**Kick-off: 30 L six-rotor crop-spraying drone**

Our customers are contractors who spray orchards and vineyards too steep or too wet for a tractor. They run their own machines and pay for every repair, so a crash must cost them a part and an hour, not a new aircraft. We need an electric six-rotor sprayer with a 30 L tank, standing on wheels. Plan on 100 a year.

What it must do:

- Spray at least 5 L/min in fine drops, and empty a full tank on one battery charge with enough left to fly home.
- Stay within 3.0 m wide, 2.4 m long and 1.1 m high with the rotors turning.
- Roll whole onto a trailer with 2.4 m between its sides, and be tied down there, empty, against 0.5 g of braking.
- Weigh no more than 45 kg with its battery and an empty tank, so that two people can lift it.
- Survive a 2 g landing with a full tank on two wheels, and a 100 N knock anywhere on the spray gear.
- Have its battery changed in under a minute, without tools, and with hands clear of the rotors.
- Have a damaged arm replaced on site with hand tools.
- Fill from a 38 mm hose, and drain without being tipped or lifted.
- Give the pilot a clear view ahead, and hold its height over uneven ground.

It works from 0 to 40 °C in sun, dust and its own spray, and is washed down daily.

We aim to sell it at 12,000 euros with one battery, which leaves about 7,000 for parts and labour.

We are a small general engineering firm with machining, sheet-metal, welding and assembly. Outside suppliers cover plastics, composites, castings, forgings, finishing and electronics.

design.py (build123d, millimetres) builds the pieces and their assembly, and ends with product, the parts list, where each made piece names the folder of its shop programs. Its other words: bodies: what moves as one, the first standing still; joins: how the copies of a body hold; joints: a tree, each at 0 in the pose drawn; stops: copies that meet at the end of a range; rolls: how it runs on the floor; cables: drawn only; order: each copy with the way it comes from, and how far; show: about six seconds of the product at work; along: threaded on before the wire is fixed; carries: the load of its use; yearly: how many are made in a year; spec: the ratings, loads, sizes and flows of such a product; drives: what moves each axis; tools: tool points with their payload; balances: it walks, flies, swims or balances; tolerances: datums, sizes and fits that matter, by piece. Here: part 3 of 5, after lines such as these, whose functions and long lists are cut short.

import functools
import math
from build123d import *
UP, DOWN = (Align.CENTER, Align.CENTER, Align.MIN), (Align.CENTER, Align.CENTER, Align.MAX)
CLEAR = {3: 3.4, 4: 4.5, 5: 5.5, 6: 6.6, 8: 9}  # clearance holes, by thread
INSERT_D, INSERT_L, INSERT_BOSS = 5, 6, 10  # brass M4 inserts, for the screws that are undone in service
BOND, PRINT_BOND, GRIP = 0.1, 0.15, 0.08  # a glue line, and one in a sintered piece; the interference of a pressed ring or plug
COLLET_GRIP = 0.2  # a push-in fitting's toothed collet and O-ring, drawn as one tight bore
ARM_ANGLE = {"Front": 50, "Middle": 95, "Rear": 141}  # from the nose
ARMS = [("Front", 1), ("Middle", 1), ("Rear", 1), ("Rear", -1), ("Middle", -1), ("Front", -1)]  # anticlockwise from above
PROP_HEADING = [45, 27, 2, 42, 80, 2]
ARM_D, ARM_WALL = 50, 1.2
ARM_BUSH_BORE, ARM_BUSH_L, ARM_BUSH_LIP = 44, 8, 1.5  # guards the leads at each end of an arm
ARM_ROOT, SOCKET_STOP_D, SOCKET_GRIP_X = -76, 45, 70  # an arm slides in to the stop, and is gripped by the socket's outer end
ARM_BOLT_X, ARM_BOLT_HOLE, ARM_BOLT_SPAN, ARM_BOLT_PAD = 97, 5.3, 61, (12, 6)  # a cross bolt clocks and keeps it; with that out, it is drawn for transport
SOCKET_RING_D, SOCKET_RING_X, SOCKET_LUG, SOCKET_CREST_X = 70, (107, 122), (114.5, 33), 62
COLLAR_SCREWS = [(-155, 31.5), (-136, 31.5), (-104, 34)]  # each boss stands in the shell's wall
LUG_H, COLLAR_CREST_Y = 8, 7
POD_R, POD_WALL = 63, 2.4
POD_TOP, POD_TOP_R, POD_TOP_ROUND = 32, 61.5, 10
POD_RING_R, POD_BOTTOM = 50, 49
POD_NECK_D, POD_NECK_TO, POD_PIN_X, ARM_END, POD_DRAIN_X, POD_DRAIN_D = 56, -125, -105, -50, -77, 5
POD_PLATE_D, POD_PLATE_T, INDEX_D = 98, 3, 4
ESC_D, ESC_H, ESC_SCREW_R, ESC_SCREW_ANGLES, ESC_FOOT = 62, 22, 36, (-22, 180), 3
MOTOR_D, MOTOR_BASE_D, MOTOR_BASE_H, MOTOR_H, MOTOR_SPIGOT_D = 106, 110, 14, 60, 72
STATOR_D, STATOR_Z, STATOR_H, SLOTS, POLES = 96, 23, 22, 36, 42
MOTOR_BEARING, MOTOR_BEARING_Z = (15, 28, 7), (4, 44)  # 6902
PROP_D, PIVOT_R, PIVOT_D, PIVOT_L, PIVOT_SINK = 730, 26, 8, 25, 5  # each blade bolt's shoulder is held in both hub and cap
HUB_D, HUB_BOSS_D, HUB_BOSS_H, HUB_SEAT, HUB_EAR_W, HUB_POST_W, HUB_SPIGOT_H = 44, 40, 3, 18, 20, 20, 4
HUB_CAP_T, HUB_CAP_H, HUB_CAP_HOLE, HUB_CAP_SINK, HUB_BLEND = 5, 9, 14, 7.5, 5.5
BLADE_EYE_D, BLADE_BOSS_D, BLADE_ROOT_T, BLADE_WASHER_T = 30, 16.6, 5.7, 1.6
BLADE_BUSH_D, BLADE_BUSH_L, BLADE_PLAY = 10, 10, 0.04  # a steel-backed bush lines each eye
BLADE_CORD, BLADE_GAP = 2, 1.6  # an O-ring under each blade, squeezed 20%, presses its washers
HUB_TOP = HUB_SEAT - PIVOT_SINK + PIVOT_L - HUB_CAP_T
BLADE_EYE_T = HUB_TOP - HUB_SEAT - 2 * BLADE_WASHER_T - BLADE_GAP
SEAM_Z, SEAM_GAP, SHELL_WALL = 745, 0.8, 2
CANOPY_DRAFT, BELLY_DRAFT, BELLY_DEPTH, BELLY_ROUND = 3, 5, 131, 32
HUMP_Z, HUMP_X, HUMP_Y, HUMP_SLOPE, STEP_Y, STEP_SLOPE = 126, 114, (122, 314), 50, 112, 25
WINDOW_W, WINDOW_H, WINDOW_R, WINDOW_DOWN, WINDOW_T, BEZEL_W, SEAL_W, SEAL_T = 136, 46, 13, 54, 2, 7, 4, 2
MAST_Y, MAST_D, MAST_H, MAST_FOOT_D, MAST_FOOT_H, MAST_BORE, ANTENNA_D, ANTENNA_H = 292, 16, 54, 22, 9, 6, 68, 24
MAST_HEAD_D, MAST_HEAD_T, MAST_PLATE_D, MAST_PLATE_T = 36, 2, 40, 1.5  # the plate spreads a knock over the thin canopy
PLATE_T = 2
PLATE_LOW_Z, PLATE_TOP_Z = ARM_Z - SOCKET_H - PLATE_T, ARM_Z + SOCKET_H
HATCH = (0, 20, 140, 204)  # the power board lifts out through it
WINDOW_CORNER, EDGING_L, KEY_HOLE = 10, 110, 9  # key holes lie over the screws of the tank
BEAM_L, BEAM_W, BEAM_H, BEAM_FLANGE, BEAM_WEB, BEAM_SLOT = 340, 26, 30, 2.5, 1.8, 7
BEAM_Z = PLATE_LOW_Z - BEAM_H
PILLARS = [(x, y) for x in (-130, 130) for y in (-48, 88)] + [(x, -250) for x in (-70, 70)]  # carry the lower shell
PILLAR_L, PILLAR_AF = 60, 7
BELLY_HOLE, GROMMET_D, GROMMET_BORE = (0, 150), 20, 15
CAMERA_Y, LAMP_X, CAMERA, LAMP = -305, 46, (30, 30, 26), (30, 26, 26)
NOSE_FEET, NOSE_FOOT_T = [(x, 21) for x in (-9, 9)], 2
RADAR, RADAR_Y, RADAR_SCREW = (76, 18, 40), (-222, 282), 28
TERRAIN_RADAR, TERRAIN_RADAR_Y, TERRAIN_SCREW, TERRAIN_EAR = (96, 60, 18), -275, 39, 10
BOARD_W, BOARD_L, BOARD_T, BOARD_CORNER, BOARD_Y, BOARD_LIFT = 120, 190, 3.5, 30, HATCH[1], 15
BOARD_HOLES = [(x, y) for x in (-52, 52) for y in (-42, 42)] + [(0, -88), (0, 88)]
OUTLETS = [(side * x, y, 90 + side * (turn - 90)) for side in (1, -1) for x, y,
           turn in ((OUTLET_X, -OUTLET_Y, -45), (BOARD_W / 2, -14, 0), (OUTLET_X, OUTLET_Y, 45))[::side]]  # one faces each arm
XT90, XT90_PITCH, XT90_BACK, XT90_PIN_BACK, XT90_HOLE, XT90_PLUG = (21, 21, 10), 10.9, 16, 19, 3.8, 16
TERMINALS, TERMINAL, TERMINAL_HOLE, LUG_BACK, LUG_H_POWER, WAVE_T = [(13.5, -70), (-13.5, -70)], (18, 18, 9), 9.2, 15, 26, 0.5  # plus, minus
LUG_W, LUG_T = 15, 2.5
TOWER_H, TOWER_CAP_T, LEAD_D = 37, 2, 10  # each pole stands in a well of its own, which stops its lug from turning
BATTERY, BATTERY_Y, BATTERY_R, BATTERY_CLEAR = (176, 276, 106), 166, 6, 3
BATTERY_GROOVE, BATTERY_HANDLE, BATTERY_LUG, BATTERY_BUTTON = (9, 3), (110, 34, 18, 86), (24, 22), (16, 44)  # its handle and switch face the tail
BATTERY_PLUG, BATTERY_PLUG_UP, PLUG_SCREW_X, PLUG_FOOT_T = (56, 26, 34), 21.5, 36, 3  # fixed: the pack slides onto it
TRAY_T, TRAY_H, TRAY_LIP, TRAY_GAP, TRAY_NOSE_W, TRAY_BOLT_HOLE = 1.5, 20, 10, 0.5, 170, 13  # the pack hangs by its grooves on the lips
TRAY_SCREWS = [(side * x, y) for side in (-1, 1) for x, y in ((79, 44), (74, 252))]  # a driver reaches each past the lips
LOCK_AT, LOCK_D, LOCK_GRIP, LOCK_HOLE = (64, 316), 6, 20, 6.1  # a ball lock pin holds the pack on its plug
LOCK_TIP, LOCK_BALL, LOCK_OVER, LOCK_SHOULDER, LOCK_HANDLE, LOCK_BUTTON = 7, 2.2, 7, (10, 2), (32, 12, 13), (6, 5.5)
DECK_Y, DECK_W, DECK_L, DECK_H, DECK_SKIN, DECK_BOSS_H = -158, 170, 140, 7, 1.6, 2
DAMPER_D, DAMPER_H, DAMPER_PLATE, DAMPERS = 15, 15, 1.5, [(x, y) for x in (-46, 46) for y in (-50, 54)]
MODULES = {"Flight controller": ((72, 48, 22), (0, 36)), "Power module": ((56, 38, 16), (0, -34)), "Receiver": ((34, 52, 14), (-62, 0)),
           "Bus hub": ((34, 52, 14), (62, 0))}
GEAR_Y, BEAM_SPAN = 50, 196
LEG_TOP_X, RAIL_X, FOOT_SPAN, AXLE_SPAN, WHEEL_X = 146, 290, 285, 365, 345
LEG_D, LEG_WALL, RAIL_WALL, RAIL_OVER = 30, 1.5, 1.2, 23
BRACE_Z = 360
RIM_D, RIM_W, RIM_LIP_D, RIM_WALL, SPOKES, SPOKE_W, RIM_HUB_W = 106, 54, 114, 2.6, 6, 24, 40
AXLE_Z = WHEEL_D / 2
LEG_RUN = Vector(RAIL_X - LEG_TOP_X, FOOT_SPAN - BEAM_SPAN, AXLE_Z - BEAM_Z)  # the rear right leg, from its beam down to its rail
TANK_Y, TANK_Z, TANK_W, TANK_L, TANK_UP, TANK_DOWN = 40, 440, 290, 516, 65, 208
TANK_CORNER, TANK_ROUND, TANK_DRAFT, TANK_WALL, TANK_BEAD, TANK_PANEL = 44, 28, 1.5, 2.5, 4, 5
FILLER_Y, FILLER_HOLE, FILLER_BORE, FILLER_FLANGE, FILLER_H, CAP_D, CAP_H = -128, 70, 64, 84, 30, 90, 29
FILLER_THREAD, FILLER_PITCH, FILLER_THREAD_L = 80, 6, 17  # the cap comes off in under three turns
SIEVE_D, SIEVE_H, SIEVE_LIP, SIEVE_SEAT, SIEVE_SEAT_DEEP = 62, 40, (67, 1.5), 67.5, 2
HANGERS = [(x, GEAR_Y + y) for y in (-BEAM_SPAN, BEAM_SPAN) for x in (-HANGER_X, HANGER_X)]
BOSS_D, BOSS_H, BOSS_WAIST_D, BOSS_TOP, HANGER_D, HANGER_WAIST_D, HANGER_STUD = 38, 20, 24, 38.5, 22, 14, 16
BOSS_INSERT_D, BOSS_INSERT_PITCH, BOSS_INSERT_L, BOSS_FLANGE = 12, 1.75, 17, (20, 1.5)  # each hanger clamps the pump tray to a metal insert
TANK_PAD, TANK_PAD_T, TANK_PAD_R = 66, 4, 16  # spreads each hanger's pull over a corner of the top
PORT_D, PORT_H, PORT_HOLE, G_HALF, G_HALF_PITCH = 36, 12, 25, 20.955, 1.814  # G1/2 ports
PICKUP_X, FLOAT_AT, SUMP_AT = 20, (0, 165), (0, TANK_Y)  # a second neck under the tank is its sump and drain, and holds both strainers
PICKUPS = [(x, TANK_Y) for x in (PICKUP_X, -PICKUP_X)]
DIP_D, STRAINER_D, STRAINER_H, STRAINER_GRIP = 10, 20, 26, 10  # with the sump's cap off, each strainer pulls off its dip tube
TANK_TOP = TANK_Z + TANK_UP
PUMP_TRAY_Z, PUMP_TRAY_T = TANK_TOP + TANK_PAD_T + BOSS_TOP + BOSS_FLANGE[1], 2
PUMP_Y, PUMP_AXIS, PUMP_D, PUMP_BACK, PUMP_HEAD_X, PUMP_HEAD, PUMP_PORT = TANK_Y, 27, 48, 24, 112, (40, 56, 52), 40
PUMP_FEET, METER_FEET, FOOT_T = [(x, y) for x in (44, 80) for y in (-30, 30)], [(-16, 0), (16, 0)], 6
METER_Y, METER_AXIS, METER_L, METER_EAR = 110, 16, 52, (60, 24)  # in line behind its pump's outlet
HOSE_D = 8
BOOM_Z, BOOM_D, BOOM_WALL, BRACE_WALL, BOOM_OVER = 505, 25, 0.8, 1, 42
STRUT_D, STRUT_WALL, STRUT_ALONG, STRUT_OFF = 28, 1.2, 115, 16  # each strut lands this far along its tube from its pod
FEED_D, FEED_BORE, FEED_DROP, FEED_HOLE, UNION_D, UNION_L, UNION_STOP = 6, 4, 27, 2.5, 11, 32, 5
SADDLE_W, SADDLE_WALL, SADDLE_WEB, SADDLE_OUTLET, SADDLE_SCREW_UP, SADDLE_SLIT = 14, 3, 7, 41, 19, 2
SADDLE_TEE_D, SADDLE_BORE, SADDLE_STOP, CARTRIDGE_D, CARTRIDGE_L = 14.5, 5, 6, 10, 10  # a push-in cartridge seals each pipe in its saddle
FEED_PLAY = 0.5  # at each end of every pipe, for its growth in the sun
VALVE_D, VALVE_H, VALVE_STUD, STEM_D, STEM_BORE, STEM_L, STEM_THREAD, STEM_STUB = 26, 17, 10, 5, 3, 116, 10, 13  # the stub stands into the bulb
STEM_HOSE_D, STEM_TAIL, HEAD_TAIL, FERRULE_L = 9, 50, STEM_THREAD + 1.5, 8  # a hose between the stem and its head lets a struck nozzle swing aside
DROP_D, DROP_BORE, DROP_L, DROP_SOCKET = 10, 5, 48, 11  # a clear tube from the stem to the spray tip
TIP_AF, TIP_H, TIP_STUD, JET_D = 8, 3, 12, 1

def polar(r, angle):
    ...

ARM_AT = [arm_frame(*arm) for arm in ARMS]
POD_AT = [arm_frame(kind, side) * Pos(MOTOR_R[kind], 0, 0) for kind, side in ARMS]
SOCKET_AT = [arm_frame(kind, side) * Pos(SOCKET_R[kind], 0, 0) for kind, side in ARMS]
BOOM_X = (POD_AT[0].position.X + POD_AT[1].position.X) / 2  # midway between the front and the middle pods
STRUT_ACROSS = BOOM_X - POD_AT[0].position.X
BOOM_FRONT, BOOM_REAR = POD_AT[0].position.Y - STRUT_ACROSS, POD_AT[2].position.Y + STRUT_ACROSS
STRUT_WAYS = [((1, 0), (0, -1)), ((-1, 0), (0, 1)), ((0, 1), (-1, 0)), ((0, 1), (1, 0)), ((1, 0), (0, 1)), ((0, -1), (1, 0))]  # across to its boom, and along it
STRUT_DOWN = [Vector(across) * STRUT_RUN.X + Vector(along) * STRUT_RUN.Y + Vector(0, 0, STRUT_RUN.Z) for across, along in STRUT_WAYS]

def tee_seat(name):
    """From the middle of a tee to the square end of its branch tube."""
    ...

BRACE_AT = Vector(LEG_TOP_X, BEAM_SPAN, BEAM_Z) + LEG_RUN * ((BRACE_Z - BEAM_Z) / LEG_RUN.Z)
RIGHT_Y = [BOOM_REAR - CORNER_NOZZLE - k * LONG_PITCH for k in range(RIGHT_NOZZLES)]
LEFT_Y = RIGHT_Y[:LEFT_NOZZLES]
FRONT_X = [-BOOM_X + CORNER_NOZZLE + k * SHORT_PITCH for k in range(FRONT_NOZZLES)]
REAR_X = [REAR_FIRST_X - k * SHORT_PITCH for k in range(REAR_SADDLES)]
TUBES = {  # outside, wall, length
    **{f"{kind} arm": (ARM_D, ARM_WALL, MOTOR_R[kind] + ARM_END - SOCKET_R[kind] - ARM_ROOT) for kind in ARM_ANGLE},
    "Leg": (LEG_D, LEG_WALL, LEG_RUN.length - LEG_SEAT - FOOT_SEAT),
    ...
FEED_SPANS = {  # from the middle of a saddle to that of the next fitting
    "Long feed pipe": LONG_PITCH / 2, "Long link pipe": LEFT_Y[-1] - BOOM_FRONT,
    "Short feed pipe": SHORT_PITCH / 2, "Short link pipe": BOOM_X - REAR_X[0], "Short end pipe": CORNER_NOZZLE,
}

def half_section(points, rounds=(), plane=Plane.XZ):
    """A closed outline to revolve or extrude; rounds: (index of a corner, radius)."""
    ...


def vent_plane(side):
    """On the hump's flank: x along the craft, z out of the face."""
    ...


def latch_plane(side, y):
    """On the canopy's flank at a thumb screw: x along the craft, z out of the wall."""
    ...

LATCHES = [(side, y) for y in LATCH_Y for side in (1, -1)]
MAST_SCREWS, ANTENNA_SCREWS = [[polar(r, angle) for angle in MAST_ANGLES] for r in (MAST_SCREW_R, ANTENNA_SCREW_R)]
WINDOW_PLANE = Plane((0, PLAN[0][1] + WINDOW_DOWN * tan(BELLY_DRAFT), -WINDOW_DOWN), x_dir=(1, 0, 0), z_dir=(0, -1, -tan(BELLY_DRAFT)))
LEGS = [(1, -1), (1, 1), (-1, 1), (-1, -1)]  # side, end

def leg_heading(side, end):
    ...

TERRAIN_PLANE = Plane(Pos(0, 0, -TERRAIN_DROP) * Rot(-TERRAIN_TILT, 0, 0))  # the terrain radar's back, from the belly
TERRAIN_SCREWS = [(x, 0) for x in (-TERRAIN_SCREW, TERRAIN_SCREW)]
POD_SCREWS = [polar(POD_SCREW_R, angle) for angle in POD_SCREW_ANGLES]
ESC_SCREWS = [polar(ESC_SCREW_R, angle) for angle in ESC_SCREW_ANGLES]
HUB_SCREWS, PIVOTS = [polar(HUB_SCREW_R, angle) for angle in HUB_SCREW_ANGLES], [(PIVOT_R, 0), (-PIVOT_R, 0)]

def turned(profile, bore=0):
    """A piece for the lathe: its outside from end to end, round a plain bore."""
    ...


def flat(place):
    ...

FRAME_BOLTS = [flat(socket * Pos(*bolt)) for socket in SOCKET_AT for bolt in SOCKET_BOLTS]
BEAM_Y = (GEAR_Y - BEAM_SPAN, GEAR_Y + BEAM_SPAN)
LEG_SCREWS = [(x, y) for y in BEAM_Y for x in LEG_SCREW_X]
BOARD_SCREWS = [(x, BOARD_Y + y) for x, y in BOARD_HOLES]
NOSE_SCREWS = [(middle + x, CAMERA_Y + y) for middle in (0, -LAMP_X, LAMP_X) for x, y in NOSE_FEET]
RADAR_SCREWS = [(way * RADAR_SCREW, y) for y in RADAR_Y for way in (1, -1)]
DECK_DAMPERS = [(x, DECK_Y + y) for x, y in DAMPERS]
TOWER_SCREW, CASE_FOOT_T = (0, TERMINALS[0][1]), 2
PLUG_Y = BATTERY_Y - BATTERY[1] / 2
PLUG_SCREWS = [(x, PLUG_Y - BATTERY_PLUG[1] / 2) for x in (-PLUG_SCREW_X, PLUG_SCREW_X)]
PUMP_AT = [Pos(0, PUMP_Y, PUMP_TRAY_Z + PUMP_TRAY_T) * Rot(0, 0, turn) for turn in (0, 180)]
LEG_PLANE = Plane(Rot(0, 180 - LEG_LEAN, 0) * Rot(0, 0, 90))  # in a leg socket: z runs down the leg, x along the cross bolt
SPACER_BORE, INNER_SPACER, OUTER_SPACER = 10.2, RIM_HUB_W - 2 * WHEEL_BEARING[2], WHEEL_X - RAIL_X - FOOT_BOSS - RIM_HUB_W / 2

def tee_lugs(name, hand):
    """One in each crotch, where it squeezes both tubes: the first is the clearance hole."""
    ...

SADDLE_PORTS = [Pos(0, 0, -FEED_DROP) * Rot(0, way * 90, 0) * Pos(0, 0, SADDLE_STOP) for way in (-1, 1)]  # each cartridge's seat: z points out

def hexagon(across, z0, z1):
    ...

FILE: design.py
def heat_insert():
    """Hangs from z = 0."""
    return turned([(INSERT_D / 2, -INSERT_L), (INSERT_D / 2, 0)], 4)


def boss_insert():
    """Its flange lies on z = 0."""
    r, (lip, high) = BOSS_INSERT_D / 2, BOSS_FLANGE
    return turned([(r - 1, -BOSS_INSERT_L), (r, 1 - BOSS_INSERT_L), (r, 0), (lip / 2, 0), (lip / 2, high)], 8)


def lock_pin():
    """Its shoulder seats on z = 0, and its balls are out."""
    r, (collar, high), end = LOCK_D / 2, LOCK_SHOULDER, -LOCK_GRIP - LOCK_TIP
    with BuildPart() as pin:
        add(turned([(0.7 * r, end), (r, end + 0.3 * r), (r, 0), (collar / 2, 0), (collar / 2, high), (r, high), (r, high + LOCK_HANDLE[2] / 2)]))
        with Locations(*[(way * (LOCK_OVER - LOCK_BALL) / 2, 0, -LOCK_GRIP - LOCK_BALL / 2) for way in (1, -1)]):
            Sphere(LOCK_BALL / 2)
    return pin.part


def lock_handle():
    with BuildPart() as handle:
        with BuildSketch(Plane.XY.offset(LOCK_SHOULDER[1])):
            SlotOverall(*LOCK_HANDLE[:2])
        extrude(amount=LOCK_HANDLE[2])
        fillet(handle.edges().filter_by(Plane.XY), 1.5)
        Hole(LOCK_D / 2)
    return handle.part


def lock_button():
    (d, high), low = LOCK_BUTTON, LOCK_SHOULDER[1] + LOCK_HANDLE[2] - 2
    return turned([(d / 2, low), (d / 2, low + high - 0.6), (d / 2 - 0.6, low + high)])


def shell_pillar():
    with BuildPart() as pillar:
        add(hexagon(PILLAR_AF, 0, PILLAR_L))
        with Locations((0, 0, 5), (0, 0, PILLAR_L - 5)):
            Cylinder(4 / 2, 10, mode=Mode.SUBTRACT)
    return pillar.part


def grommet():
    """The panel lies from z = 0 to its thickness."""
    lip, neck = GROMMET_D / 2 + 1.2, GROMMET_D / 2
    return turned([(lip - 1, -2), (lip, -1), (lip, 0), (neck, 0), (neck, PLATE_T), (lip, PLATE_T), (lip, PLATE_T + 1), (lip - 1, PLATE_T + 2)], GROMMET_BORE)


def mast_bush():
    """Its flange lies under z = 0."""
    r = (MAST_BORE + 1 + GRIP) / 2
    return turned([(r + 0.8, -1), (r + 0.8, 0), (r, 0), (r, MAST_PLATE_T), (r - 0.4, MAST_PLATE_T + 1)], MAST_BORE - 1)


def hatch_edging():
    """A channel along x, pushed onto the plate's edge at y = 0."""
    section = [(1, -1), (1, PLATE_T + 1), (-6, PLATE_T + 1), (-6, PLATE_T), (0, PLATE_T), (0, 0), (-6, 0), (-6, -1)]
    with BuildPart() as edging:
        extrude(half_section(section, [(0, 0.8), (1, 0.8)], Plane.YZ), EDGING_L / 2, both=True)
    return edging.part


def arm_bush():
    """Its lip lies on the tube's end at z = 0."""
    bore = (ARM_D + GRIP) / 2 - ARM_WALL
    return turned([(bore - 0.6, -ARM_BUSH_L), (bore, 1 - ARM_BUSH_L), (bore, 0), (ARM_D / 2 - 0.3, 0), (ARM_D / 2 - 0.3, ARM_BUSH_LIP)], ARM_BUSH_BORE)


def rail_plug():
    r, bore = LEG_D / 2, (LEG_D + GRIP) / 2 - RAIL_WALL
    with BuildPart() as plug:
        revolve(half_section([(0, 0), (bore - 2.4, 0), (bore - 2.4, -13), (bore - 1, -13), (bore, -12), (bore, 0), (r, 0), (r, 4), (0, 4)], [(7, 1.6)]), Axis.Z)
    return plug.part


DAMPER_NUT, DAMPER_BUSH_D = 5, 6.2


def damper_plate():
    with BuildPart() as plate:
        add(turned([(DAMPER_D / 2 - 0.3, 0), (DAMPER_D / 2 - 0.3, DAMPER_PLATE), (DAMPER_BUSH_D / 2, DAMPER_PLATE), (DAMPER_BUSH_D / 2, DAMPER_NUT + 1)]))
        Cylinder(4 / 2, DAMPER_NUT, align=UP, mode=Mode.SUBTRACT)
    return plate.part


def damper_gel():
    with BuildPart() as rubber:
        add(turned([(DAMPER_D / 2, DAMPER_PLATE), (DAMPER_D / 2, DAMPER_H - DAMPER_PLATE)]))
        with Locations((0, 0, 0), (0, 0, DAMPER_H)):
            Cylinder(DAMPER_BUSH_D / 2, 2 * (DAMPER_NUT + 1), mode=Mode.SUBTRACT)
    return rubber.part


def band(inside, thick, width):
    """A strap drawn tight round an outline in the xy plane."""
    with BuildPart() as strap:
        with BuildSketch():
            add(inside)
            offset(amount=thick)
            add(inside, mode=Mode.SUBTRACT)
        extrude(amount=width / 2, both=True)
    return strap.part


def hose_tie():
    r, hose = ARM_D / 2, HOSE_D / 2
    turn = math.degrees(math.acos((r - hose) / (r + hose)))
    with BuildSketch() as bundle:
        with BuildLine():
            CenterArc((0, 0), r, turn, 360 - 2 * turn)
            CenterArc((r + hose, 0), hose, -turn, 2 * turn)
            for way in (1, -1):
                Line(polar(r, way * turn), Vector(r + hose, 0) + Vector(*polar(hose, way * turn)))
        make_face()
    return band(bundle.sketch, 1, 3.6)


# Bought pieces: the motor, about the underside of its base

MOTOR_TUBE_D, MOTOR_TAP, BELL_Z, BELL_WALL, BELL_TOP, MAGNET_T, AIR_GAP, COIL_OVER, LEAD_SLOT_X = 33, 9, 17, 2, 7, 2.5, 0.5, 4, 30
MOTOR_WALL, MOTOR_SPOKES, YOKE_R, TOOTH_W, COIL_R = 1.5, 5, (35.5, 38.5), 2.6, (39, 47)


def motor_base():
    """A dish round the bearings' tube, whose spokes carry the stator's ring."""
    r, tube_r, top = MOTOR_BASE_D / 2, MOTOR_TUBE_D / 2, MOTOR_BEARING_Z[1] + MOTOR_BEARING[2]
    with BuildPart() as base:
        revolve(half_section([(tube_r, 0), (r - 5, 0), (r - 5, 3), (r, 5), (r, 8), (r - 1, 8.5), (r - 1, 10), (r, 10.5), (r, MOTOR_BASE_H - 1),
                              (r - 1, MOTOR_BASE_H), (r - 2, MOTOR_BASE_H), (r - 2, 5.5), (r - 6.5, 3.8), (r - 6.5, MOTOR_WALL), (tube_r, MOTOR_WALL)]), Axis.Z)
        add(turned([(MOTOR_SPIGOT_D / 2, -POD_WALL), (MOTOR_SPIGOT_D / 2, 0)], MOTOR_SPIGOT_D - 2 * MOTOR_WALL))
        add(turned([(YOKE_R[0], STATOR_Z), (YOKE_R[0], STATOR_Z + STATOR_H)], 2 * (YOKE_R[0] - MOTOR_WALL)))
        with Locations((0, 0, STATOR_Z + STATOR_H / 2)), PolarLocations((tube_r + YOKE_R[0] - MOTOR_WALL) / 2, MOTOR_SPOKES, 180 / MOTOR_SPOKES):
            Box(YOKE_R[0] - tube_r, MOTOR_WALL, STATOR_H / 2)
        add(turned([(tube_r, 0), (tube_r, top)], MOTOR_BEARING[1] - 2))
        with Locations((0, 0, MOTOR_BEARING_Z[0] + MOTOR_BEARING[2])):
            Cylinder(MOTOR_BEARING[1] / 2, MOTOR_BASE_H, align=DOWN, mode=Mode.SUBTRACT)
        with Locations((0, 0, MOTOR_BEARING_Z[1])):
            Cylinder(MOTOR_BEARING[1] / 2, MOTOR_BEARING[2], align=UP, mode=Mode.SUBTRACT)
        with BuildSketch():  # the leads' slot and the cooling slots
            with PolarLocations(LEAD_SLOT_X - 1.5, MOTOR_SPOKES):
                SlotOverall(24, 10, rotation=90)
        extrude(amount=MOTOR_WALL, mode=Mode.SUBTRACT)
        with Locations(*POD_SCREWS):
            Cylinder(4, MOTOR_TAP, align=UP)
            Cylinder(4 / 2, MOTOR_TAP, align=UP, mode=Mode.SUBTRACT)
    return base.part


@functools.cache
def motor_stator():
    r, (bore, yoke) = STATOR_D / 2, YOKE_R
    with BuildPart() as stator:
        with BuildSketch(Plane.XY.offset(STATOR_Z)):
            Circle(yoke)
            with PolarLocations((r + bore) / 2, SLOTS):
                Rectangle(r - bore, TOOTH_W)
            Circle(bore, mode=Mode.SUBTRACT)
        extrude(amount=STATOR_H)
    return stator.part


def motor_windings():
    low, high = STATOR_Z - COIL_OVER, STATOR_Z + STATOR_H + COIL_OVER
    with BuildPart() as coils:
        revolve(half_section([(COIL_R[0], low), (COIL_R[1], low), (COIL_R[1], high), (COIL_R[0], high)], [(k, 3) for k in range(4)]), Axis.Z)
        add(motor_stator(), mode=Mode.SUBTRACT)
    return coils.part


def motor_magnets():
    bore = STATOR_D / 2 + AIR_GAP
    with BuildPart() as magnets:
        with BuildSketch(Plane.XY.offset(STATOR_Z)):
            Circle(bore + MAGNET_T)
            Circle(bore, mode=Mode.SUBTRACT)
            with PolarLocations(bore, POLES):
                Rectangle(2 * MAGNET_T - 1, 1.2, mode=Mode.SUBTRACT)
        extrude(amount=STATOR_H)
    return magnets.part


def motor_bell():
    r, shaft, under = MOTOR_D / 2, MOTOR_BEARING[0] / 2, MOTOR_H - BELL_TOP
    with BuildPart() as bell:
        revolve(half_section([(4, 1), (shaft + 1.5, 1), (shaft + 1.5, MOTOR_BEARING_Z[0]), (shaft, MOTOR_BEARING_Z[0]), (shaft, under - 2),
                              (shaft + 2, under - 2), (shaft + 2, under), (22, under), (26, under + 3), (r - BELL_WALL - 3, under + 3),
                              (r - BELL_WALL, under), (r - BELL_WALL, BELL_Z), (r, BELL_Z), (r, under - 3), (r - 0.6, under - 2.5), (r, under - 2),
                              (r, MOTOR_H - 4), (r - 4, MOTOR_H), (shaft, MOTOR_H),
                              (shaft, MOTOR_H + HUB_SPIGOT_H - 0.5), (shaft - 0.5, MOTOR_H + HUB_SPIGOT_H), (4, MOTOR_H + HUB_SPIGOT_H)]), Axis.Z)
        with BuildSketch(Plane.XY.offset(under)):  # the fan's outlets
            with PolarLocations(38, 10):
                SlotOverall(17, 9, rotation=70)
        extrude(amount=BELL_TOP, mode=Mode.SUBTRACT)
        with Locations(*[(x, y, under) for x, y in HUB_SCREWS]):
            Cylinder(4 / 2, BELL_TOP, align=UP, mode=Mode.SUBTRACT)
    return bell.part


# Bought pieces: electrics

def case(size, radius=3, align=UP):
    with BuildPart() as box:
        Box(*size, align=align)
        fillet(box.edges().filter_by(Axis.Z), radius)
    return box.part


def tapped(piece, d, places, depth, way=1):
    """Holes that run from z = 0 along z = way."""
    with BuildPart() as drilled:
        add(piece)
        with Locations(*places):
            Cylinder(d / 2, depth, align=UP if way > 0 else DOWN, mode=Mode.SUBTRACT)
    return drilled.part


RADAR_TAP, RADAR_TAPS = 8, [(RADAR_SCREW, 0), (-RADAR_SCREW, 0)]


def speed_controller():
    with BuildPart() as esc:
        add(turned([(ESC_D / 2, 0), (ESC_D / 2, ESC_H - 1), (ESC_D / 2 - 1, ESC_H)]))
        with BuildSketch():
            for x, y in ESC_SCREWS:
                SlotCenterPoint((0.75 * x, 0.75 * y), (x, y), 8)
            with Locations(*ESC_SCREWS):
                Circle(CLEAR[3] / 2, mode=Mode.SUBTRACT)
        extrude(amount=ESC_FOOT)
    return esc.part


def nose_unit(size, lens_d, lens_l):
    """A camera or a lamp, looking along -y. Its two feet are screwed down from above."""
    with BuildPart() as unit:
        add(case(size))
        with BuildSketch():
            for x, y in NOSE_FEET:
                SlotCenterPoint((x, y / 2), (x, y), 8)
            with Locations(*NOSE_FEET):
                Circle(CLEAR[3] / 2, mode=Mode.SUBTRACT)
        extrude(amount=NOSE_FOOT_T)
        with Locations(Plane((0, -size[1] / 2, size[2] / 2), z_dir=(0, -1, 0))):
            add(turned([(lens_d / 2, 0), (lens_d / 2, lens_l), (lens_d / 2 - 1.5, lens_l), (lens_d / 2 - 2.5, lens_l - 1.5)]))
    return unit.part


def obstacle_radar():
    """Hangs from z = 0."""
    return tapped(case(RADAR, 6, DOWN), 3, RADAR_TAPS, RADAR_TAP, -1)


def terrain_radar():
    """Hangs from z = 0; it is screwed up through its face."""
    with BuildPart() as radar:
        add(case(TERRAIN_RADAR, 6, DOWN))
        with Locations(Plane.XY.offset(-TERRAIN_RADAR[2]).reverse()), Locations(*TERRAIN_SCREWS):
            CounterBoreHole(CLEAR[4] / 2, 4.5, TERRAIN_RADAR[2] - TERRAIN_EAR)
    return radar.part


def module(name):
    """A sealed case with a row of keyed sockets in each end."""
    size = MODULES[name][0]
    with BuildPart() as unit:
        add(case(size))
        chamfer(unit.faces().sort_by(Axis.Z)[-1].edges(), 1.5)
        with Locations((0, 0, 8)), GridLocations(14, size[1], int(size[0] / 14), 2):
            Box(10, 3, 5)
    return unit.part


BATTERY_SOCKET = (40, 12, 14)


def battery_socket(grip=0):
    """Where the plug's nose enters the pack, about the middle of the plug's back."""
    with BuildPart() as nose:
        Box(BATTERY_SOCKET[0] + grip, *BATTERY_SOCKET[1:], align=(Align.CENTER, Align.MIN, Align.CENTER))
        chamfer(nose.edges().filter_by(Axis.Y).group_by(Axis.X)[0], 4)  # the key
    return nose.part


BATTERY_Z = PLATE_TOP_Z + PLATE_T + TRAY_T + BATTERY_CLEAR
LOCK_Z = PLATE_TOP_Z + PLATE_T + LOCK_GRIP - 0.5


def battery():
    (w, l, h), (deep, high), (span, reach, bar, up) = BATTERY, BATTERY_GROOVE, BATTERY_HANDLE
    ledge, flare = TRAY_H - TRAY_T - BATTERY_CLEAR, 2 * high
    with BuildPart() as pack:
        Box(w, l, h, align=UP)
        fillet(pack.edges(), BATTERY_R)
        with Locations((0, -l / 2, BATTERY_PLUG_UP - BATTERY_CLEAR)):
            add(battery_socket(), mode=Mode.SUBTRACT)
        groove = half_section([(-l / 2, ledge + flare), (3 * flare - l / 2, ledge), (l / 2, ledge), (l / 2, ledge - high), (flare - l / 2, ledge - high),
                               (-l / 2, ledge - flare)], plane=Plane.YZ)
        for side in (1, -1):
            extrude(groove.moved(Pos(side * w / 2, 0, 0)), deep, both=True, mode=Mode.SUBTRACT)
        with BuildSketch(Plane.XY.offset(up)):
            with Locations((0, l / 2)):
                RectangleRounded(span, 2 * reach, bar)
                RectangleRounded(span - bar, 2 * reach - bar, bar / 2, mode=Mode.SUBTRACT)
        extrude(amount=bar / 2, both=True)
        with BuildSketch():
            with Locations((LOCK_AT[0], l / 2)):
                RectangleRounded(BATTERY_LUG[0], 2 * BATTERY_LUG[1], BATTERY_R)
            with Locations((LOCK_AT[0], LOCK_AT[1] - BATTERY_Y)):
                SlotCenterToCenter(4 * TRAY_GAP, LOCK_HOLE, mode=Mode.SUBTRACT)  # takes up the pack's side play
        extrude(amount=LOCK_Z - BATTERY_Z)
        with Locations((0, l / 2, BATTERY_BUTTON[1])):
            Cylinder(BATTERY_BUTTON[0] / 2, 4, rotation=(90, 0, 0))
    return pack.part


def battery_plug():
    with BuildPart() as plug:
        Box(*BATTERY_PLUG, align=(Align.CENTER, Align.MAX, Align.CENTER))
        fillet(plug.edges().filter_by(Axis.Y).group_by(Axis.Z)[-1], 4)
        add(battery_socket(GRIP))
        with Locations((0, -BATTERY_PLUG[1] / 2, -BATTERY_PLUG_UP)):
            Box(*BATTERY_PLUG[:2], BATTERY_PLUG_UP, align=UP)
        with BuildSketch(Plane.XY.offset(-BATTERY_PLUG_UP)):
            with Locations((0, -BATTERY_PLUG[1] / 2)):
                SlotCenterToCenter(2 * PLUG_SCREW_X, BATTERY_PLUG[1] / 2)
                with GridLocations(2 * PLUG_SCREW_X, 0, 2, 1):
                    Circle(CLEAR[4] / 2, mode=Mode.SUBTRACT)
        extrude(amount=PLUG_FOOT_T)
    return plug.part


XT90_MOUTH = XT90[0] - XT90_BACK


def xt90_nose(grip=0):
    with BuildPart() as nose:
        with Locations((XT90_MOUTH, 0, XT90[2] / 2)):
            Box(11, XT90[1] - 2.4 + grip, XT90[2] - 2.4, align=(Align.MAX, Align.CENTER, Align.CENTER))
        chamfer(nose.edges().filter_by(Axis.X).group_by(Axis.Y)[0], 2.5)  # the key
    return nose.part


def arm_outlet():
    """Lies on the board and faces x, over its edge."""
    with BuildPart() as socket:
        with Locations((-XT90_BACK, 0, 0)):
            Box(*XT90, align=(Align.MIN, Align.CENTER, Align.MIN))
            with GridLocations(0, XT90_PITCH, 1, 2):
                Box(6, 3.6, 7, align=(Align.MAX, Align.CENTER, Align.MIN))
        with Locations((-XT90_PIN_BACK, 0, 0)), GridLocations(0, XT90_PITCH, 1, 2):
            Cylinder(XT90_HOLE / 2 - BOND, BOARD_T + 1, align=DOWN)
        add(xt90_nose(), mode=Mode.SUBTRACT)
    return socket.part


def arm_plug():
    with BuildPart() as plug:
        with Locations((XT90_MOUTH, 0, 0)):
            Box(XT90_PLUG, *XT90[1:], align=(Align.MIN, Align.CENTER, Align.MIN))
        add(xt90_nose(GRIP))
    return plug.part


def battery_terminal():
    with BuildPart() as terminal:
        Box(*TERMINAL, align=UP)
        Cylinder(TERMINAL_HOLE / 2 - BOND, BOARD_T, align=DOWN)
        Hole(6 / 2)
    return terminal.part


def battery_lug():
    """A right-angled tube lug: its barrel stands behind the palm."""
    with BuildPart() as lug_:
        with BuildSketch():
            SlotCenterPoint((0, LUG_BACK / 2), (0, 0), LUG_W)
            Circle(3.2, mode=Mode.SUBTRACT)
        extrude(amount=LUG_T)
        with Locations((0, LUG_BACK, 0)):
            Cylinder(5.5, LUG_H_POWER, align=UP)
    return lug_.part


# Bought pieces: the spray system

PUMP_ROTOR_D, PUMP_SHAFT_D = 26, 6


def pump_rotor(play=0):
    """Rotor, shaft and eccentric, along z."""
    r, shaft = PUMP_ROTOR_D / 2 + 10 * play, PUMP_SHAFT_D / 2 + play
    with BuildPart() as rotor:
        add(turned([(shaft, PUMP_BACK - play), (shaft, PUMP_BACK + 12), (r, PUMP_BACK + 12), (r, PUMP_BACK + 52), (shaft, PUMP_BACK + 52),
                    (shaft, PUMP_HEAD_X + 12 + play)]))
        with Locations((0 if play else 1.5, 0, PUMP_HEAD_X)):
            Cylinder(10 if play else 8, 10 + 10 * play)
    return rotor.part


PUMP_SHAFT = Pos(0, 0, PUMP_AXIS) * Rot(0, 90, 0)


def hose_port(length):
    """A push-in socket for the 8 mm hose, along z."""
    return turned([(7, 0), (7, length - 3), (5.5, length - 3), (5.5, length - 1.5), (7, length - 1.5), (7, length)], HOSE_D)

def pump_case():
    with BuildPart() as pump:
        with Locations(PUMP_SHAFT):
            add(turned([(PUMP_D / 2 - 2, PUMP_BACK), (PUMP_D / 2, PUMP_BACK + 2), (PUMP_D / 2, PUMP_HEAD_X)]))
        with Locations((PUMP_HEAD_X, 0, PUMP_AXIS - PUMP_HEAD[2] / 2)):
            add(case(PUMP_HEAD, 6))
        with BuildSketch():
            for x, y in PUMP_FEET[::2]:
                SlotCenterPoint((x, 0), (x, y), 12)
            with Locations(*PUMP_FEET):
                Circle(4 / 2, mode=Mode.SUBTRACT)
        extrude(amount=FOOT_T)
        for way in (1, -1):
            with Locations(Plane((PUMP_HEAD_X, way * PUMP_HEAD[1] / 2, PUMP_AXIS), z_dir=(0, way, 0))):
                add(hose_port(PUMP_PORT - PUMP_HEAD[1] / 2))
        with Locations(PUMP_SHAFT):
            add(pump_rotor(0.03), mode=Mode.SUBTRACT)
    return pump.part


METER_BODY = (24, 28, 30)


def flow_meter():
    with BuildPart() as meter:
        add(case(METER_BODY, 8))
        with BuildSketch():
            SlotCenterPoint((0, 0), METER_FEET[1], 10)
            with Locations(*METER_FEET):
                Circle(4 / 2, mode=Mode.SUBTRACT)
        extrude(amount=FOOT_T)
        for way in (1, -1):
            with Locations(Plane((0, way * METER_BODY[1] / 2, METER_AXIS), z_dir=(0, way, 0))):
                add(hose_port((METER_L - METER_BODY[1]) / 2))
        with Locations((0, 0, METER_AXIS)):
            Cylinder(3, METER_L, rotation=(90, 0, 0), mode=Mode.SUBTRACT)
    return meter.part


PLUG_THREAD, PLUG_HEX, PLUG_HEX_H, PICKUP_AXIS, PICKUP_REACH = 11, 27, 8, 16, 22
TANK_DEEP = TANK_UP + TANK_DOWN + PORT_H - TANK_WALL  # from a port's face to the floor


def port_fitting(below):
    """A G1/2 plug that seats on z = 0, with what hangs from it."""
    with BuildPart() as fitting:
        add(turned([*below, (G_HALF / 2, -PLUG_THREAD), (G_HALF / 2, 0)]))
        add(hexagon(PLUG_HEX, 0, PLUG_HEX_H))
    return fitting.part


STRAINER_Z = -TANK_DEEP - TANK_WALL - STRAINER_H  # from a port's face, down in the sump


def pickup():
    foot_z = STRAINER_Z + STRAINER_H - STRAINER_GRIP
    with BuildPart() as fitting:
        add(port_fitting([(DIP_D / 2, foot_z), (DIP_D / 2, -PLUG_THREAD)]))
        Cylinder(9, PICKUP_AXIS + 8, align=UP)
        with Locations(Plane((0, 0, PICKUP_AXIS), z_dir=(1, 0, 0))):
            add(hose_port(PICKUP_REACH))
            Cylinder(HOSE_D / 2, PICKUP_REACH, align=UP, mode=Mode.SUBTRACT)
        with Locations((0, 0, foot_z)):
            Cylinder(3.5, PICKUP_AXIS - foot_z, align=UP, mode=Mode.SUBTRACT)
    return fitting.part


def strainer():
    with BuildPart() as basket:
        Cylinder(STRAINER_D / 2, STRAINER_H, align=UP)
        with Locations((0, 0, 1)):
            Cylinder(STRAINER_D / 2 - 1, STRAINER_H - STRAINER_GRIP - 1, align=UP, mode=Mode.SUBTRACT)
            with PolarLocations(STRAINER_D / 2, 4):  # the windows that carry the mesh
                Box(STRAINER_D / 2, STRAINER_D / 2, STRAINER_H - STRAINER_GRIP - 3, align=UP, mode=Mode.SUBTRACT)
        with Locations((0, 0, STRAINER_H)):
            Hole((DIP_D - COLLET_GRIP) / 2, STRAINER_GRIP)
    return basket.part


def float_switch():
    foot_z = 8 - TANK_DEEP
    return port_fitting([(6, foot_z), (6, foot_z + 2), (8.5, foot_z + 2), (8.5, foot_z + 26), (4, foot_z + 26), (4, -PLUG_THREAD)])


def filler_sieve():
    """Hangs by its lip from z = 0."""
    r, wall, (lip, high) = SIEVE_D / 2, 1, SIEVE_LIP
    with BuildPart() as sieve:
        revolve(half_section([(0, -SIEVE_H), (r - 4, -SIEVE_H), (r, 0), (lip / 2, 0), (lip / 2, high), (r - wall, high), (r - 4 - wall, wall - SIEVE_H),
                              (0, wall - SIEVE_H)]), Axis.Z)
        with Locations((0, 0, -SIEVE_H)), PolarLocations(r / 2, 4):  # the windows that carry the mesh
            Cylinder(r / 3.4, 4 * wall, mode=Mode.SUBTRACT)
    return sieve.part


CAP_TOP, CAP_VENT = 3, 2
DRAIN_BORE, DRAIN_AXIS, DRAIN_TAIL = 13, 20, 19


def tank_cap(vent):
    """Seals on the neck's top, at z = 0."""
    r = CAP_D / 2
    with BuildPart() as cap:
        revolve(half_section([(vent / 2, 0), (FILLER_THREAD / 2, 0), (FILLER_THREAD / 2, CAP_TOP - CAP_H + 1), (r - 2, CAP_TOP - CAP_H + 1), (r - 2, CAP_TOP),
                              (vent / 2, CAP_TOP)], [(4, 2.5)]), Axis.Z)
        with PolarLocations(r - 2, 18):
            Box(4, 6, CAP_H - CAP_TOP - 1, align=DOWN)
    return cap.part


def drain_valve():
    """On the sump's cap, whose z points down. It is drawn shut, with its lever across the hose tail."""
    with BuildPart() as valve:
        add(turned([(14, CAP_TOP), (14, DRAIN_AXIS + 13), (4, DRAIN_AXIS + 13), (4, DRAIN_AXIS + 17)]))
        with Locations((0, 0, DRAIN_AXIS + 17)):
            Box(46, 10, 3, align=UP)
        with Locations(Plane((0, 0, DRAIN_AXIS), z_dir=(0, -1, 0))):
            add(turned([(12, 0), (12, 28), (DRAIN_TAIL / 2, 28), (DRAIN_TAIL / 2, 60)]))
        Cylinder(DRAIN_BORE / 2, DRAIN_AXIS - 9, align=UP, mode=Mode.SUBTRACT)
        with Locations(Plane((0, -9, DRAIN_AXIS), z_dir=(0, -1, 0))):
            Cylinder(DRAIN_BORE / 2, 60, align=UP, mode=Mode.SUBTRACT)
    return valve.part


def cartridge():
    """Its seat lies on z = 0, and its release collar stands out of the saddle."""
    r = (CARTRIDGE_D + GRIP) / 2
    return turned([(r - 0.6, 0), (r, 1), (r, CARTRIDGE_L), (r - 1.2, CARTRIDGE_L), (r - 1.2, CARTRIDGE_L + 1), (r, CARTRIDGE_L + 1), (r, CARTRIDGE_L + 2)],
                  FEED_D - COLLET_GRIP)


def feed_stopper():
    return turned([(FEED_D / 2, 0), (FEED_D / 2, CARTRIDGE_L + 4), (FEED_D / 2 + 1, CARTRIDGE_L + 4), (FEED_D / 2 + 1, CARTRIDGE_L + 12)])


def push_in(ways):
    """A fitting for the feed pipe; ways: each branch's direction and the tube that it takes."""
    with BuildPart() as fitting:
        if len(ways) != 2 or Vector(ways[0][0]).dot(Vector(ways[1][0])) == 0:
            Sphere(UNION_D / 2 - 0.5)
        for way, d in ways:
            r = UNION_D / 2 + (d - FEED_D) / 2
            with Locations(Plane((0, 0, 0), z_dir=way)):
                add(turned([(UNION_D / 2 - 1, 0), (UNION_D / 2 - 1, UNION_STOP - 1), (r, UNION_STOP + 1), (r, UNION_L / 2)]))
        for way, d in ways:
            with Locations(Plane((0, 0, 0), z_dir=way)):
                add(turned([(FEED_BORE / 2, 0), (FEED_BORE / 2, UNION_STOP), ((d - COLLET_GRIP) / 2, UNION_STOP), ((d - COLLET_GRIP) / 2, UNION_L / 2)]),
                    mode=Mode.SUBTRACT)
    return fitting.part


def drip_valve():
    """Seats on z = 0; the hose's head screws in from below."""
    r = VALVE_D / 2
    with BuildPart() as valve:
        add(turned([(5, -VALVE_H), (6, 4 - VALVE_H), (r - 3, 5 - VALVE_H), (r - 3, 8 - VALVE_H), (7, 9 - VALVE_H), (7, -7), (r, -6), (r, -2.5), (6, -1), (5, 0),
                    (5 / 2, 0), (5 / 2, VALVE_STUD)], FEED_HOLE))
        with Locations((0, 0, -VALVE_H)):
            Cylinder(STEM_D / 2, STEM_THREAD, align=UP, mode=Mode.SUBTRACT)
    return valve.part


def hose_end(tail):
    """The hose starts on z = 0, crimped between tube and ferrule; the tube's tail runs down from there."""
    r, hose = STEM_D / 2, STEM_HOSE_D / 2
    return turned([(r, -tail), (r, -1), (hose + 0.7, -1), (hose + 0.7, FERRULE_L), (hose, FERRULE_L), (hose, 0), (r, 0), (r, FERRULE_L)], STEM_BORE)


def spray_tip():
    """Seats on z = 0 and sprays toward -z. Its swirl core is left undrawn."""
    with BuildPart() as tip:
        add(hexagon(TIP_AF, -TIP_H, 0))
        Cylinder(6 / 2, TIP_STUD, align=UP)
        Cylinder(STEM_BORE / 2, TIP_STUD, align=UP, mode=Mode.SUBTRACT)
        Hole(JET_D / 2)
    return tip.part


# Where each copy stands

OVER = Rot(180, 0, 0)  # turned over about x


def spots(places, z, turn=Rot(0, 0, 0)):
    return [Pos(x, y, z) * turn for x, y in places]


def each(frames, *places):
    return [frame * place for frame in frames for place in places]


def aim(origin, way, x_dir=None):
    return Plane(origin, x_dir=x_dir, z_dir=way).location


SEAM, BOARD_AT = Pos(0, 0, SEAM_Z), Pos(0, BOARD_Y, PLATE_LOW_Z + PLATE_T + BOARD_LIFT)
LOW_TOP, TOP_TOP, BELLY_Z = PLATE_LOW_Z + PLATE_T, PLATE_TOP_Z + PLATE_T, SEAM_Z - BELLY_DEPTH
DECK_Z = TOP_TOP + DAMPER_H
OUTLET_AT = [BOARD_AT * Pos(x, y, BOARD_T) * Rot(0, 0, turn) for x, y, turn in OUTLETS]
TERMINAL_AT = each([BOARD_AT], *spots(TERMINALS, BOARD_T))
LATCH_AT = [SEAM * latch_plane(*latch).location for latch in LATCHES]
MAST_AT = SEAM * Pos(0, MAST_Y, HUMP_Z)
MOTOR_AT = each(POD_AT, Pos(0, 0, POD_TOP))
ROTOR_AT = [Pos(motor.position) * Rot(0, 0, heading) for motor, heading in zip(MOTOR_AT, PROP_HEADING)]
HUB_AT = each(ROTOR_AT, Pos(0, 0, MOTOR_H))
PIVOT_AT = each(HUB_AT, *[Rot(0, 0, turn) * Pos(PIVOT_R, 0, HUB_SEAT) for turn in (0, 180)])
BLADE_AT = each(PIVOT_AT, Pos(0, 0, BLADE_GAP + BLADE_WASHER_T + BLADE_EYE_T / 2))
POD_PLATE_AT = each(POD_AT, Pos(0, 0, -POD_BOTTOM - POD_PLATE_T))
SOCKET_HALVES, POD_HALVES = each(SOCKET_AT, Pos(), OVER), each(POD_AT, Pos(), OVER)
ARM_TUBE_AT = each(SOCKET_AT, Pos(ARM_ROOT, 0, 0) * Rot(0, 90, 0))
ARM_BOLT_AT = [socket * Pos(ARM_BOLT_X, 0, 0) * Rot(side * (90 if kind == "Rear" else -90), 0, 0) for socket, (kind, side) in zip(SOCKET_AT, ARMS)]  # drawn outward
TERRAIN_AT = Pos(0, TERRAIN_RADAR_Y, BELLY_Z) * TERRAIN_PLANE.location
SUMP = Pos(*SUMP_AT, TANK_Z - TANK_DOWN) * OVER
PICKUP_AT = each(PUMP_AT, Pos(PICKUP_X, 0, TANK_TOP + PORT_H - PUMP_TRAY_Z - PUMP_TRAY_T))

LEG_SOCKET_AT = [Pos(side * LEG_TOP_X, GEAR_Y + end * BEAM_SPAN, BEAM_Z) * Rot(0, 0, leg_heading(side, end)) for side, end in LEGS]
LEG_AT = each(LEG_SOCKET_AT, LEG_PLANE.location)
FOOT_AT = [Pos(side * RAIL_X, GEAR_Y + end * FOOT_SPAN, AXLE_Z) * Rot(0, 0, 90 - side * 90) for side, end in LEGS]
RAIL_AT = [aim((side * RAIL_X, GEAR_Y - AXLE_SPAN - RAIL_OVER, AXLE_Z), (0, 1, 0), (1, 0, 0)) for side in (1, -1)]
WHEEL_AT = [Pos(side * WHEEL_X, GEAR_Y + end * AXLE_SPAN, AXLE_Z) * Rot(0, side * 90, 0) for side, end in LEGS]
BEARING_AT = each(WHEEL_AT, Pos(0, 0, INNER_SPACER / 2), Pos(0, 0, -RIM_HUB_W / 2))


def tee_frame(at, run, branch):
    """x along the run, toward the side that the branch leans to."""
    run, branch = Vector(run).normalized(), Vector(branch).normalized()
    run *= math.copysign(1, round(run.dot(branch), 6) + 0.0)
    return aim(at, run.cross(branch), run)


def way_of(frame, x=0, y=0, z=0):
    return (frame * Pos(x, y, z)).position - frame.position


TURNED = Rot(0, 180, 0)  # a clamp's other half
STRUT_FOOT = [Vector(*flat(pod), BOOM_Z) + Vector(across) * STRUT_ACROSS + Vector(along) * STRUT_ALONG for pod, (across, along) in zip(POD_AT, STRUT_WAYS)]
STRUT_AT = [aim(foot_, -down, down.cross(Vector(0, 0, 1)).cross(down)) * Pos(0, 0, tee_seat("Strut clamp")) for foot_, down in zip(STRUT_FOOT, STRUT_DOWN)]
STRUT_TEES = [tee_frame(foot_, along, -down) for foot_, down, (_, along) in zip(STRUT_FOOT, STRUT_DOWN, STRUT_WAYS)]
CORNER_TEES = [tee_frame((BOOM_X, BOOM_REAR, BOOM_Z), (0, 1, 0), (-1, 0, 0)), tee_frame((-BOOM_X, BOOM_REAR, BOOM_Z), (0, -1, 0), (1, 0, 0)),
               tee_frame((-BOOM_X, BOOM_FRONT, BOOM_Z), (1, 0, 0), (0, 1, 0))]
BRACE_TEES = [tee_frame((-BRACE_AT.X, GEAR_Y + end * BRACE_AT.Y, BRACE_Z), (-LEG_RUN.X, end * LEG_RUN.Y, LEG_RUN.Z), (0, -end, 0)) for end in (1, -1)]


def tee_screws(name, frames):
    return each(frames, *[turn * Pos(*tee_lugs(name, hand)[0], LUG_H) for hand, turn in ((1, Pos()), (-1, TURNED))])


REAR_START = TUBES["Rear boom"][2] / 2
BOOMS = {  # first end, direction, its saddles along it, and what they take before the first, between them and after the last
    "Right boom": ((BOOM_X, BOOM_REAR + BOOM_OVER), (0, -1), [BOOM_REAR + BOOM_OVER - y for y in RIGHT_Y], ("Short end pipe", "Long feed pipe", "Feed stopper")),
    "Left boom": ((-BOOM_X, BOOM_REAR + BOOM_OVER), (0, -1), [BOOM_REAR + BOOM_OVER - y for y in LEFT_Y], ("Feed stopper", "Long feed pipe", "Long link pipe")),
    "Front boom": ((-BOOM_X - BOOM_OVER, BOOM_FRONT), (1, 0), [x + BOOM_X + BOOM_OVER for x in FRONT_X], ("Short end pipe", "Short feed pipe", "Feed stopper")),
    "Rear boom": ((REAR_START, BOOM_REAR), (-1, 0), [REAR_START - x for x in REAR_X], ("Short link pipe", "Short feed pipe", "Feed stopper")),
}
BOOM_AT = {name: aim((*start, BOOM_Z), (0, 0, 1), (*way, 0)) for name, (start, way, *_) in BOOMS.items()}  # x along the boom
SADDLES = [(name, BOOM_AT[name] * Pos(along, 0, 0), (between if k else before, after if along == places[-1] else between))
           for name, (_, _, places, (before, between, after)) in BOOMS.items() for k, along in enumerate(places)]
SADDLE_AT = [at for _, at, _ in SADDLES]
LAST = {name: k for k, (name, *_) in enumerate(SADDLES)}
FIRST = {name: k - len(BOOMS[name][2]) + 1 for name, k in LAST.items()}
BLANKED = FIRST["Rear boom"]  # this saddle only carries the line: its outlet is plugged, and each pump has nine nozzles
NOZZLE_AT = SADDLE_AT[:BLANKED] + SADDLE_AT[BLANKED + 1:]
PORTS = [(kind, at * port * Pos(0, 0, FEED_PLAY)) for _, at, kinds in SADDLES for kind, port in zip(kinds, SADDLE_PORTS)]  # what each cartridge holds
STEM_Z = -SADDLE_OUTLET - VALVE_H + STEM_THREAD - STEM_L
SOCKET_Z, DROP_Z = STEM_Z + STEM_STUB, STEM_Z + DROP_SOCKET - DROP_L
FED = 1  # each long boom's pump hose joins its line after this nozzle
UNIONS = [(k, "Feed tee" if "Long" in pipe and k - FIRST[name] == FED else "Feed union",
           at * Pos(FEED_SPANS[pipe], 0, -FEED_DROP) * Rot(180 * (name == "Left boom"), 0, 0)) for k, (name, at, (_, pipe)) in enumerate(SADDLES) if k != LAST[name]]
BOOM_CAPS = [("Right boom", 0), ("Right boom", 1), ("Left boom", 0), ("Front boom", 0), ("Front boom", 1)]  # first or far end

AT = {
    "Bottom plate": [Pos(0, 0, PLATE_LOW_Z)],
    "Frame pillar": spots(FRAME_BOLTS, LOW_TOP),
    "Frame bolt": spots(FRAME_BOLTS, PLATE_LOW_Z, OVER) + spots(FRAME_BOLTS, TOP_TOP),
    "Beam": [Pos(0, y, BEAM_Z + BEAM_H / 2) for y in BEAM_Y],
    "Leg socket": LEG_SOCKET_AT,
    "Beam screw": spots(LEG_SCREWS + HANGERS, LOW_TOP),
    "Board nut": spots(BOARD_SCREWS, PLATE_LOW_Z, OVER),
    "Board tray": [BOARD_AT],
    "Board cover": [BOARD_AT * Pos(0, 0, BOARD_T)],
    "Pole cap": [BOARD_AT * Pos(0, 0, BOARD_T + TOWER_H)],
    "Pole cap screw": [BOARD_AT * Pos(*TOWER_SCREW, BOARD_T + TOWER_H + TOWER_CAP_T)],
    "Board screw": each([BOARD_AT], *spots(BOARD_HOLES, BOARD_T + CASE_FOOT_T)),
    "Power board": [BOARD_AT],
    "Arm outlet": OUTLET_AT,
    "Arm plug": OUTLET_AT,
    "Battery terminal": TERMINAL_AT,
    "Battery lug": each(TERMINAL_AT, Pos(0, 0, TERMINAL[2])),
    "Terminal washer": each(TERMINAL_AT, Pos(0, 0, TERMINAL[2] + LUG_T)),
    "Terminal screw": each(TERMINAL_AT, Pos(0, 0, TERMINAL[2] + LUG_T + WAVE_T)),
    "Nose nut": spots(NOSE_SCREWS, PLATE_LOW_Z, OVER),
    "Camera": [Pos(0, CAMERA_Y, LOW_TOP)],
    "Lamp": spots([(x, CAMERA_Y) for x in (-LAMP_X, LAMP_X)], LOW_TOP),
    "Sensor screw": spots(NOSE_SCREWS, LOW_TOP + NOSE_FOOT_T) + spots(RADAR_SCREWS, TOP_TOP),
    "Grommet": [Pos(*BELLY_HOLE, z) for z in (PLATE_LOW_Z, BELLY_Z)],
    "Shell pillar": spots(PILLARS, BELLY_Z + SHELL_WALL),
    "Pillar screw": spots(PILLARS, LOW_TOP) + spots(PILLARS, BELLY_Z - 0.8, OVER),
    "Washer": spots(PILLARS, BELLY_Z, OVER),
    "Lower shell": [SEAM],
    "Bezel": [SEAM * WINDOW_PLANE.location],
    "Window": [SEAM * WINDOW_PLANE.location * Pos(0, 0, -WINDOW_T)],
    "Window seal": [SEAM * WINDOW_PLANE.location],
    "Radar mount": [Pos(0, TERRAIN_RADAR_Y, BELLY_Z)],
    "Radar insert": each([TERRAIN_AT], *spots(TERRAIN_SCREWS, 0, OVER)),
    "Terrain radar": [TERRAIN_AT],
    "Radar screw": each([TERRAIN_AT], *spots(TERRAIN_SCREWS, -TERRAIN_EAR, OVER)),
    "Top plate": [Pos(0, 0, PLATE_TOP_Z)],
    "Canopy nut": each(LATCH_AT, Pos(0, 0, -SHELL_WALL - PLATE_T) * OVER),
    "Tray nut": spots(TRAY_SCREWS, PLATE_TOP_Z, OVER),
    "Obstacle radar": [Pos(0, y, PLATE_TOP_Z) for y in RADAR_Y],
    "Hatch edging": [Pos(0, HATCH[1] - HATCH[3] / 2, PLATE_TOP_Z)],
    "Damper plate": each(spots(DECK_DAMPERS, TOP_TOP), Pos(), Pos(0, 0, DAMPER_H) * OVER),
    "Damper gel": spots(DECK_DAMPERS, TOP_TOP),
    "Damper screw": spots(DECK_DAMPERS, PLATE_TOP_Z, OVER) + spots(DECK_DAMPERS, DECK_Z + DECK_BOSS_H),
    "Deck": [Pos(0, DECK_Y, DECK_Z)],
    **{name: [Pos(x, DECK_Y + y, DECK_Z + DECK_H)] for name, (_, (x, y)) in MODULES.items()},
    "Battery tray": [Pos(0, 0, TOP_TOP)],
    "Tray screw": spots(TRAY_SCREWS, TOP_TOP + TRAY_T),
    "Battery": [Pos(0, BATTERY_Y, BATTERY_Z)],
    **{name: [Pos(*LOCK_AT, LOCK_Z)] for name in ("Lock pin", "Lock pin handle", "Lock pin button")},
    "Battery plug": [Pos(0, PLUG_Y, TOP_TOP + TRAY_T + BATTERY_PLUG_UP)],
    "Plug nut": spots(PLUG_SCREWS, TOP_TOP, OVER),
    "Plug screw": spots(PLUG_SCREWS, TOP_TOP + TRAY_T + PLUG_FOOT_T),
    "Canopy": [SEAM],
    "Grille": [SEAM],
    "Side vent": [SEAM * vent_plane(side).location for side in (1, -1)],
    "Latch plate": LATCH_AT[2:],
    "Thumb screw": LATCH_AT[:2] + each(LATCH_AT[2:], Pos(0, 0, 3)),
    "Mast": [MAST_AT],
    "Mast plate": [MAST_AT * Pos(0, 0, -SHELL_WALL - MAST_PLATE_T)],
    "Mast bush": [MAST_AT * Pos(0, 0, -SHELL_WALL - MAST_PLATE_T)],
    "Mast screw": each([MAST_AT], *spots(MAST_SCREWS, -SHELL_WALL - MAST_PLATE_T, OVER)),
    "Antenna screw": each([MAST_AT], *spots(ANTENNA_SCREWS, MAST_H - MAST_HEAD_T, OVER)),
    "Antenna": [MAST_AT * Pos(0, 0, MAST_H)],
    **{f"{kind} arm": [at for at, arm in zip(ARM_TUBE_AT, ARMS) if arm[0] == kind] for kind in ARM_ANGLE},
    "Arm bush": [end for root, pod in zip(ARM_TUBE_AT, POD_AT) for end in (root * OVER, pod * Pos(ARM_END, 0, 0) * Rot(0, 90, 0))],
    "Arm socket": SOCKET_HALVES,
    "Socket screw": each(SOCKET_HALVES, Pos(*SOCKET_LUG, LUG_H)),
    "Socket insert": each(SOCKET_HALVES, Pos(SOCKET_LUG[0], -SOCKET_LUG[1], LUG_H)),
    "Arm bolt": each(ARM_BOLT_AT, Pos(0, 0, ARM_BOLT_SPAN / 2)),
    "Arm nut": each(ARM_BOLT_AT, Pos(0, 0, -ARM_BOLT_SPAN / 2) * OVER),
    "Tip collar": POD_HALVES,
    "Collar screw": each(POD_HALVES, *spots(COLLAR_SCREWS, LUG_H)),
    "Upper pod": POD_AT,
    "Lower pod": each(POD_AT, OVER),
    "Pod sleeve": each(POD_AT, *spots(POD_SCREWS, -POD_BOTTOM)),
    "Pod plate": POD_PLATE_AT,
    "Pod screw": each(POD_PLATE_AT, *spots(POD_SCREWS, 0, OVER)),
    "Speed controller": each(POD_PLATE_AT, Pos(0, 0, POD_PLATE_T)),
    "Controller screw": each(POD_PLATE_AT, *spots(ESC_SCREWS, POD_PLATE_T + ESC_FOOT)),
    "Motor base": MOTOR_AT,
    "Motor stator": MOTOR_AT,
    "Motor windings": MOTOR_AT,
    "Motor bearing": each(MOTOR_AT, *[Pos(0, 0, z) for z in MOTOR_BEARING_Z]),
    "Motor bell": ROTOR_AT,
    "Motor magnets": ROTOR_AT,
    "Propeller hub": HUB_AT,
    "Hub cap": each(HUB_AT, Pos(0, 0, HUB_TOP)),
    "Hub screw": each(HUB_AT, *spots(HUB_SCREWS, HUB_TOP + HUB_CAP_T)),
    "Blade bolt": each(PIVOT_AT, Pos(0, 0, -PIVOT_SINK)),
    "Blade bush": each(BLADE_AT, Pos(0, 0, -BLADE_BUSH_L / 2)),
    "Blade O-ring": each(PIVOT_AT, Pos(0, 0, BLADE_GAP / 2)),
    "Blade washer": each(PIVOT_AT, Pos(0, 0, BLADE_GAP), Pos(0, 0, BLADE_GAP + BLADE_WASHER_T + BLADE_EYE_T)),
    "Anticlockwise blade": [at for k, at in enumerate(BLADE_AT) if k % 4 < 2],
    "Clockwise blade": [at for k, at in enumerate(BLADE_AT) if k % 4 >= 2],
    "Hose tie": each([ARM_AT[1], ARM_AT[4]], *[Pos(x, 0, 0) * Rot(0, 90, 0) for x in (380, 760)]),
    "Tank": [Pos(0, TANK_Y, TANK_Z)],
    "Filler neck": [Pos(0, FILLER_Y, TANK_TOP), SUMP],
    "Sump cap": [SUMP * Pos(0, 0, FILLER_H)],
    "Drain valve": [SUMP * Pos(0, 0, FILLER_H)],
    "Filler cap": [Pos(0, FILLER_Y, TANK_TOP + FILLER_H)],
    "Filler sieve": [Pos(0, FILLER_Y, TANK_TOP + FILLER_H - SIEVE_SEAT_DEEP)],
    "Tank pad": [Pos(x, y, TANK_TOP) * Rot(0, 0, turn) for (x, y), turn in zip(HANGERS, (180, 270, 90, 0))],
    "Tank boss": spots(HANGERS, TANK_TOP + TANK_PAD_T),
    "Boss insert": spots(HANGERS, TANK_TOP + TANK_PAD_T + BOSS_TOP),
    "Tank port": spots([*PICKUPS, FLOAT_AT], TANK_TOP),
    "Pickup": PICKUP_AT,
    "Strainer": each(PICKUP_AT, Pos(0, 0, STRAINER_Z)),
    "Float switch": spots([FLOAT_AT], TANK_TOP + PORT_H),
    "Pump tray": [Pos(0, 0, PUMP_TRAY_Z)],
    "Hanger": spots(HANGERS, PUMP_TRAY_Z + PUMP_TRAY_T),
    "Pump": PUMP_AT,
    "Pump rotor": each(PUMP_AT, PUMP_SHAFT),
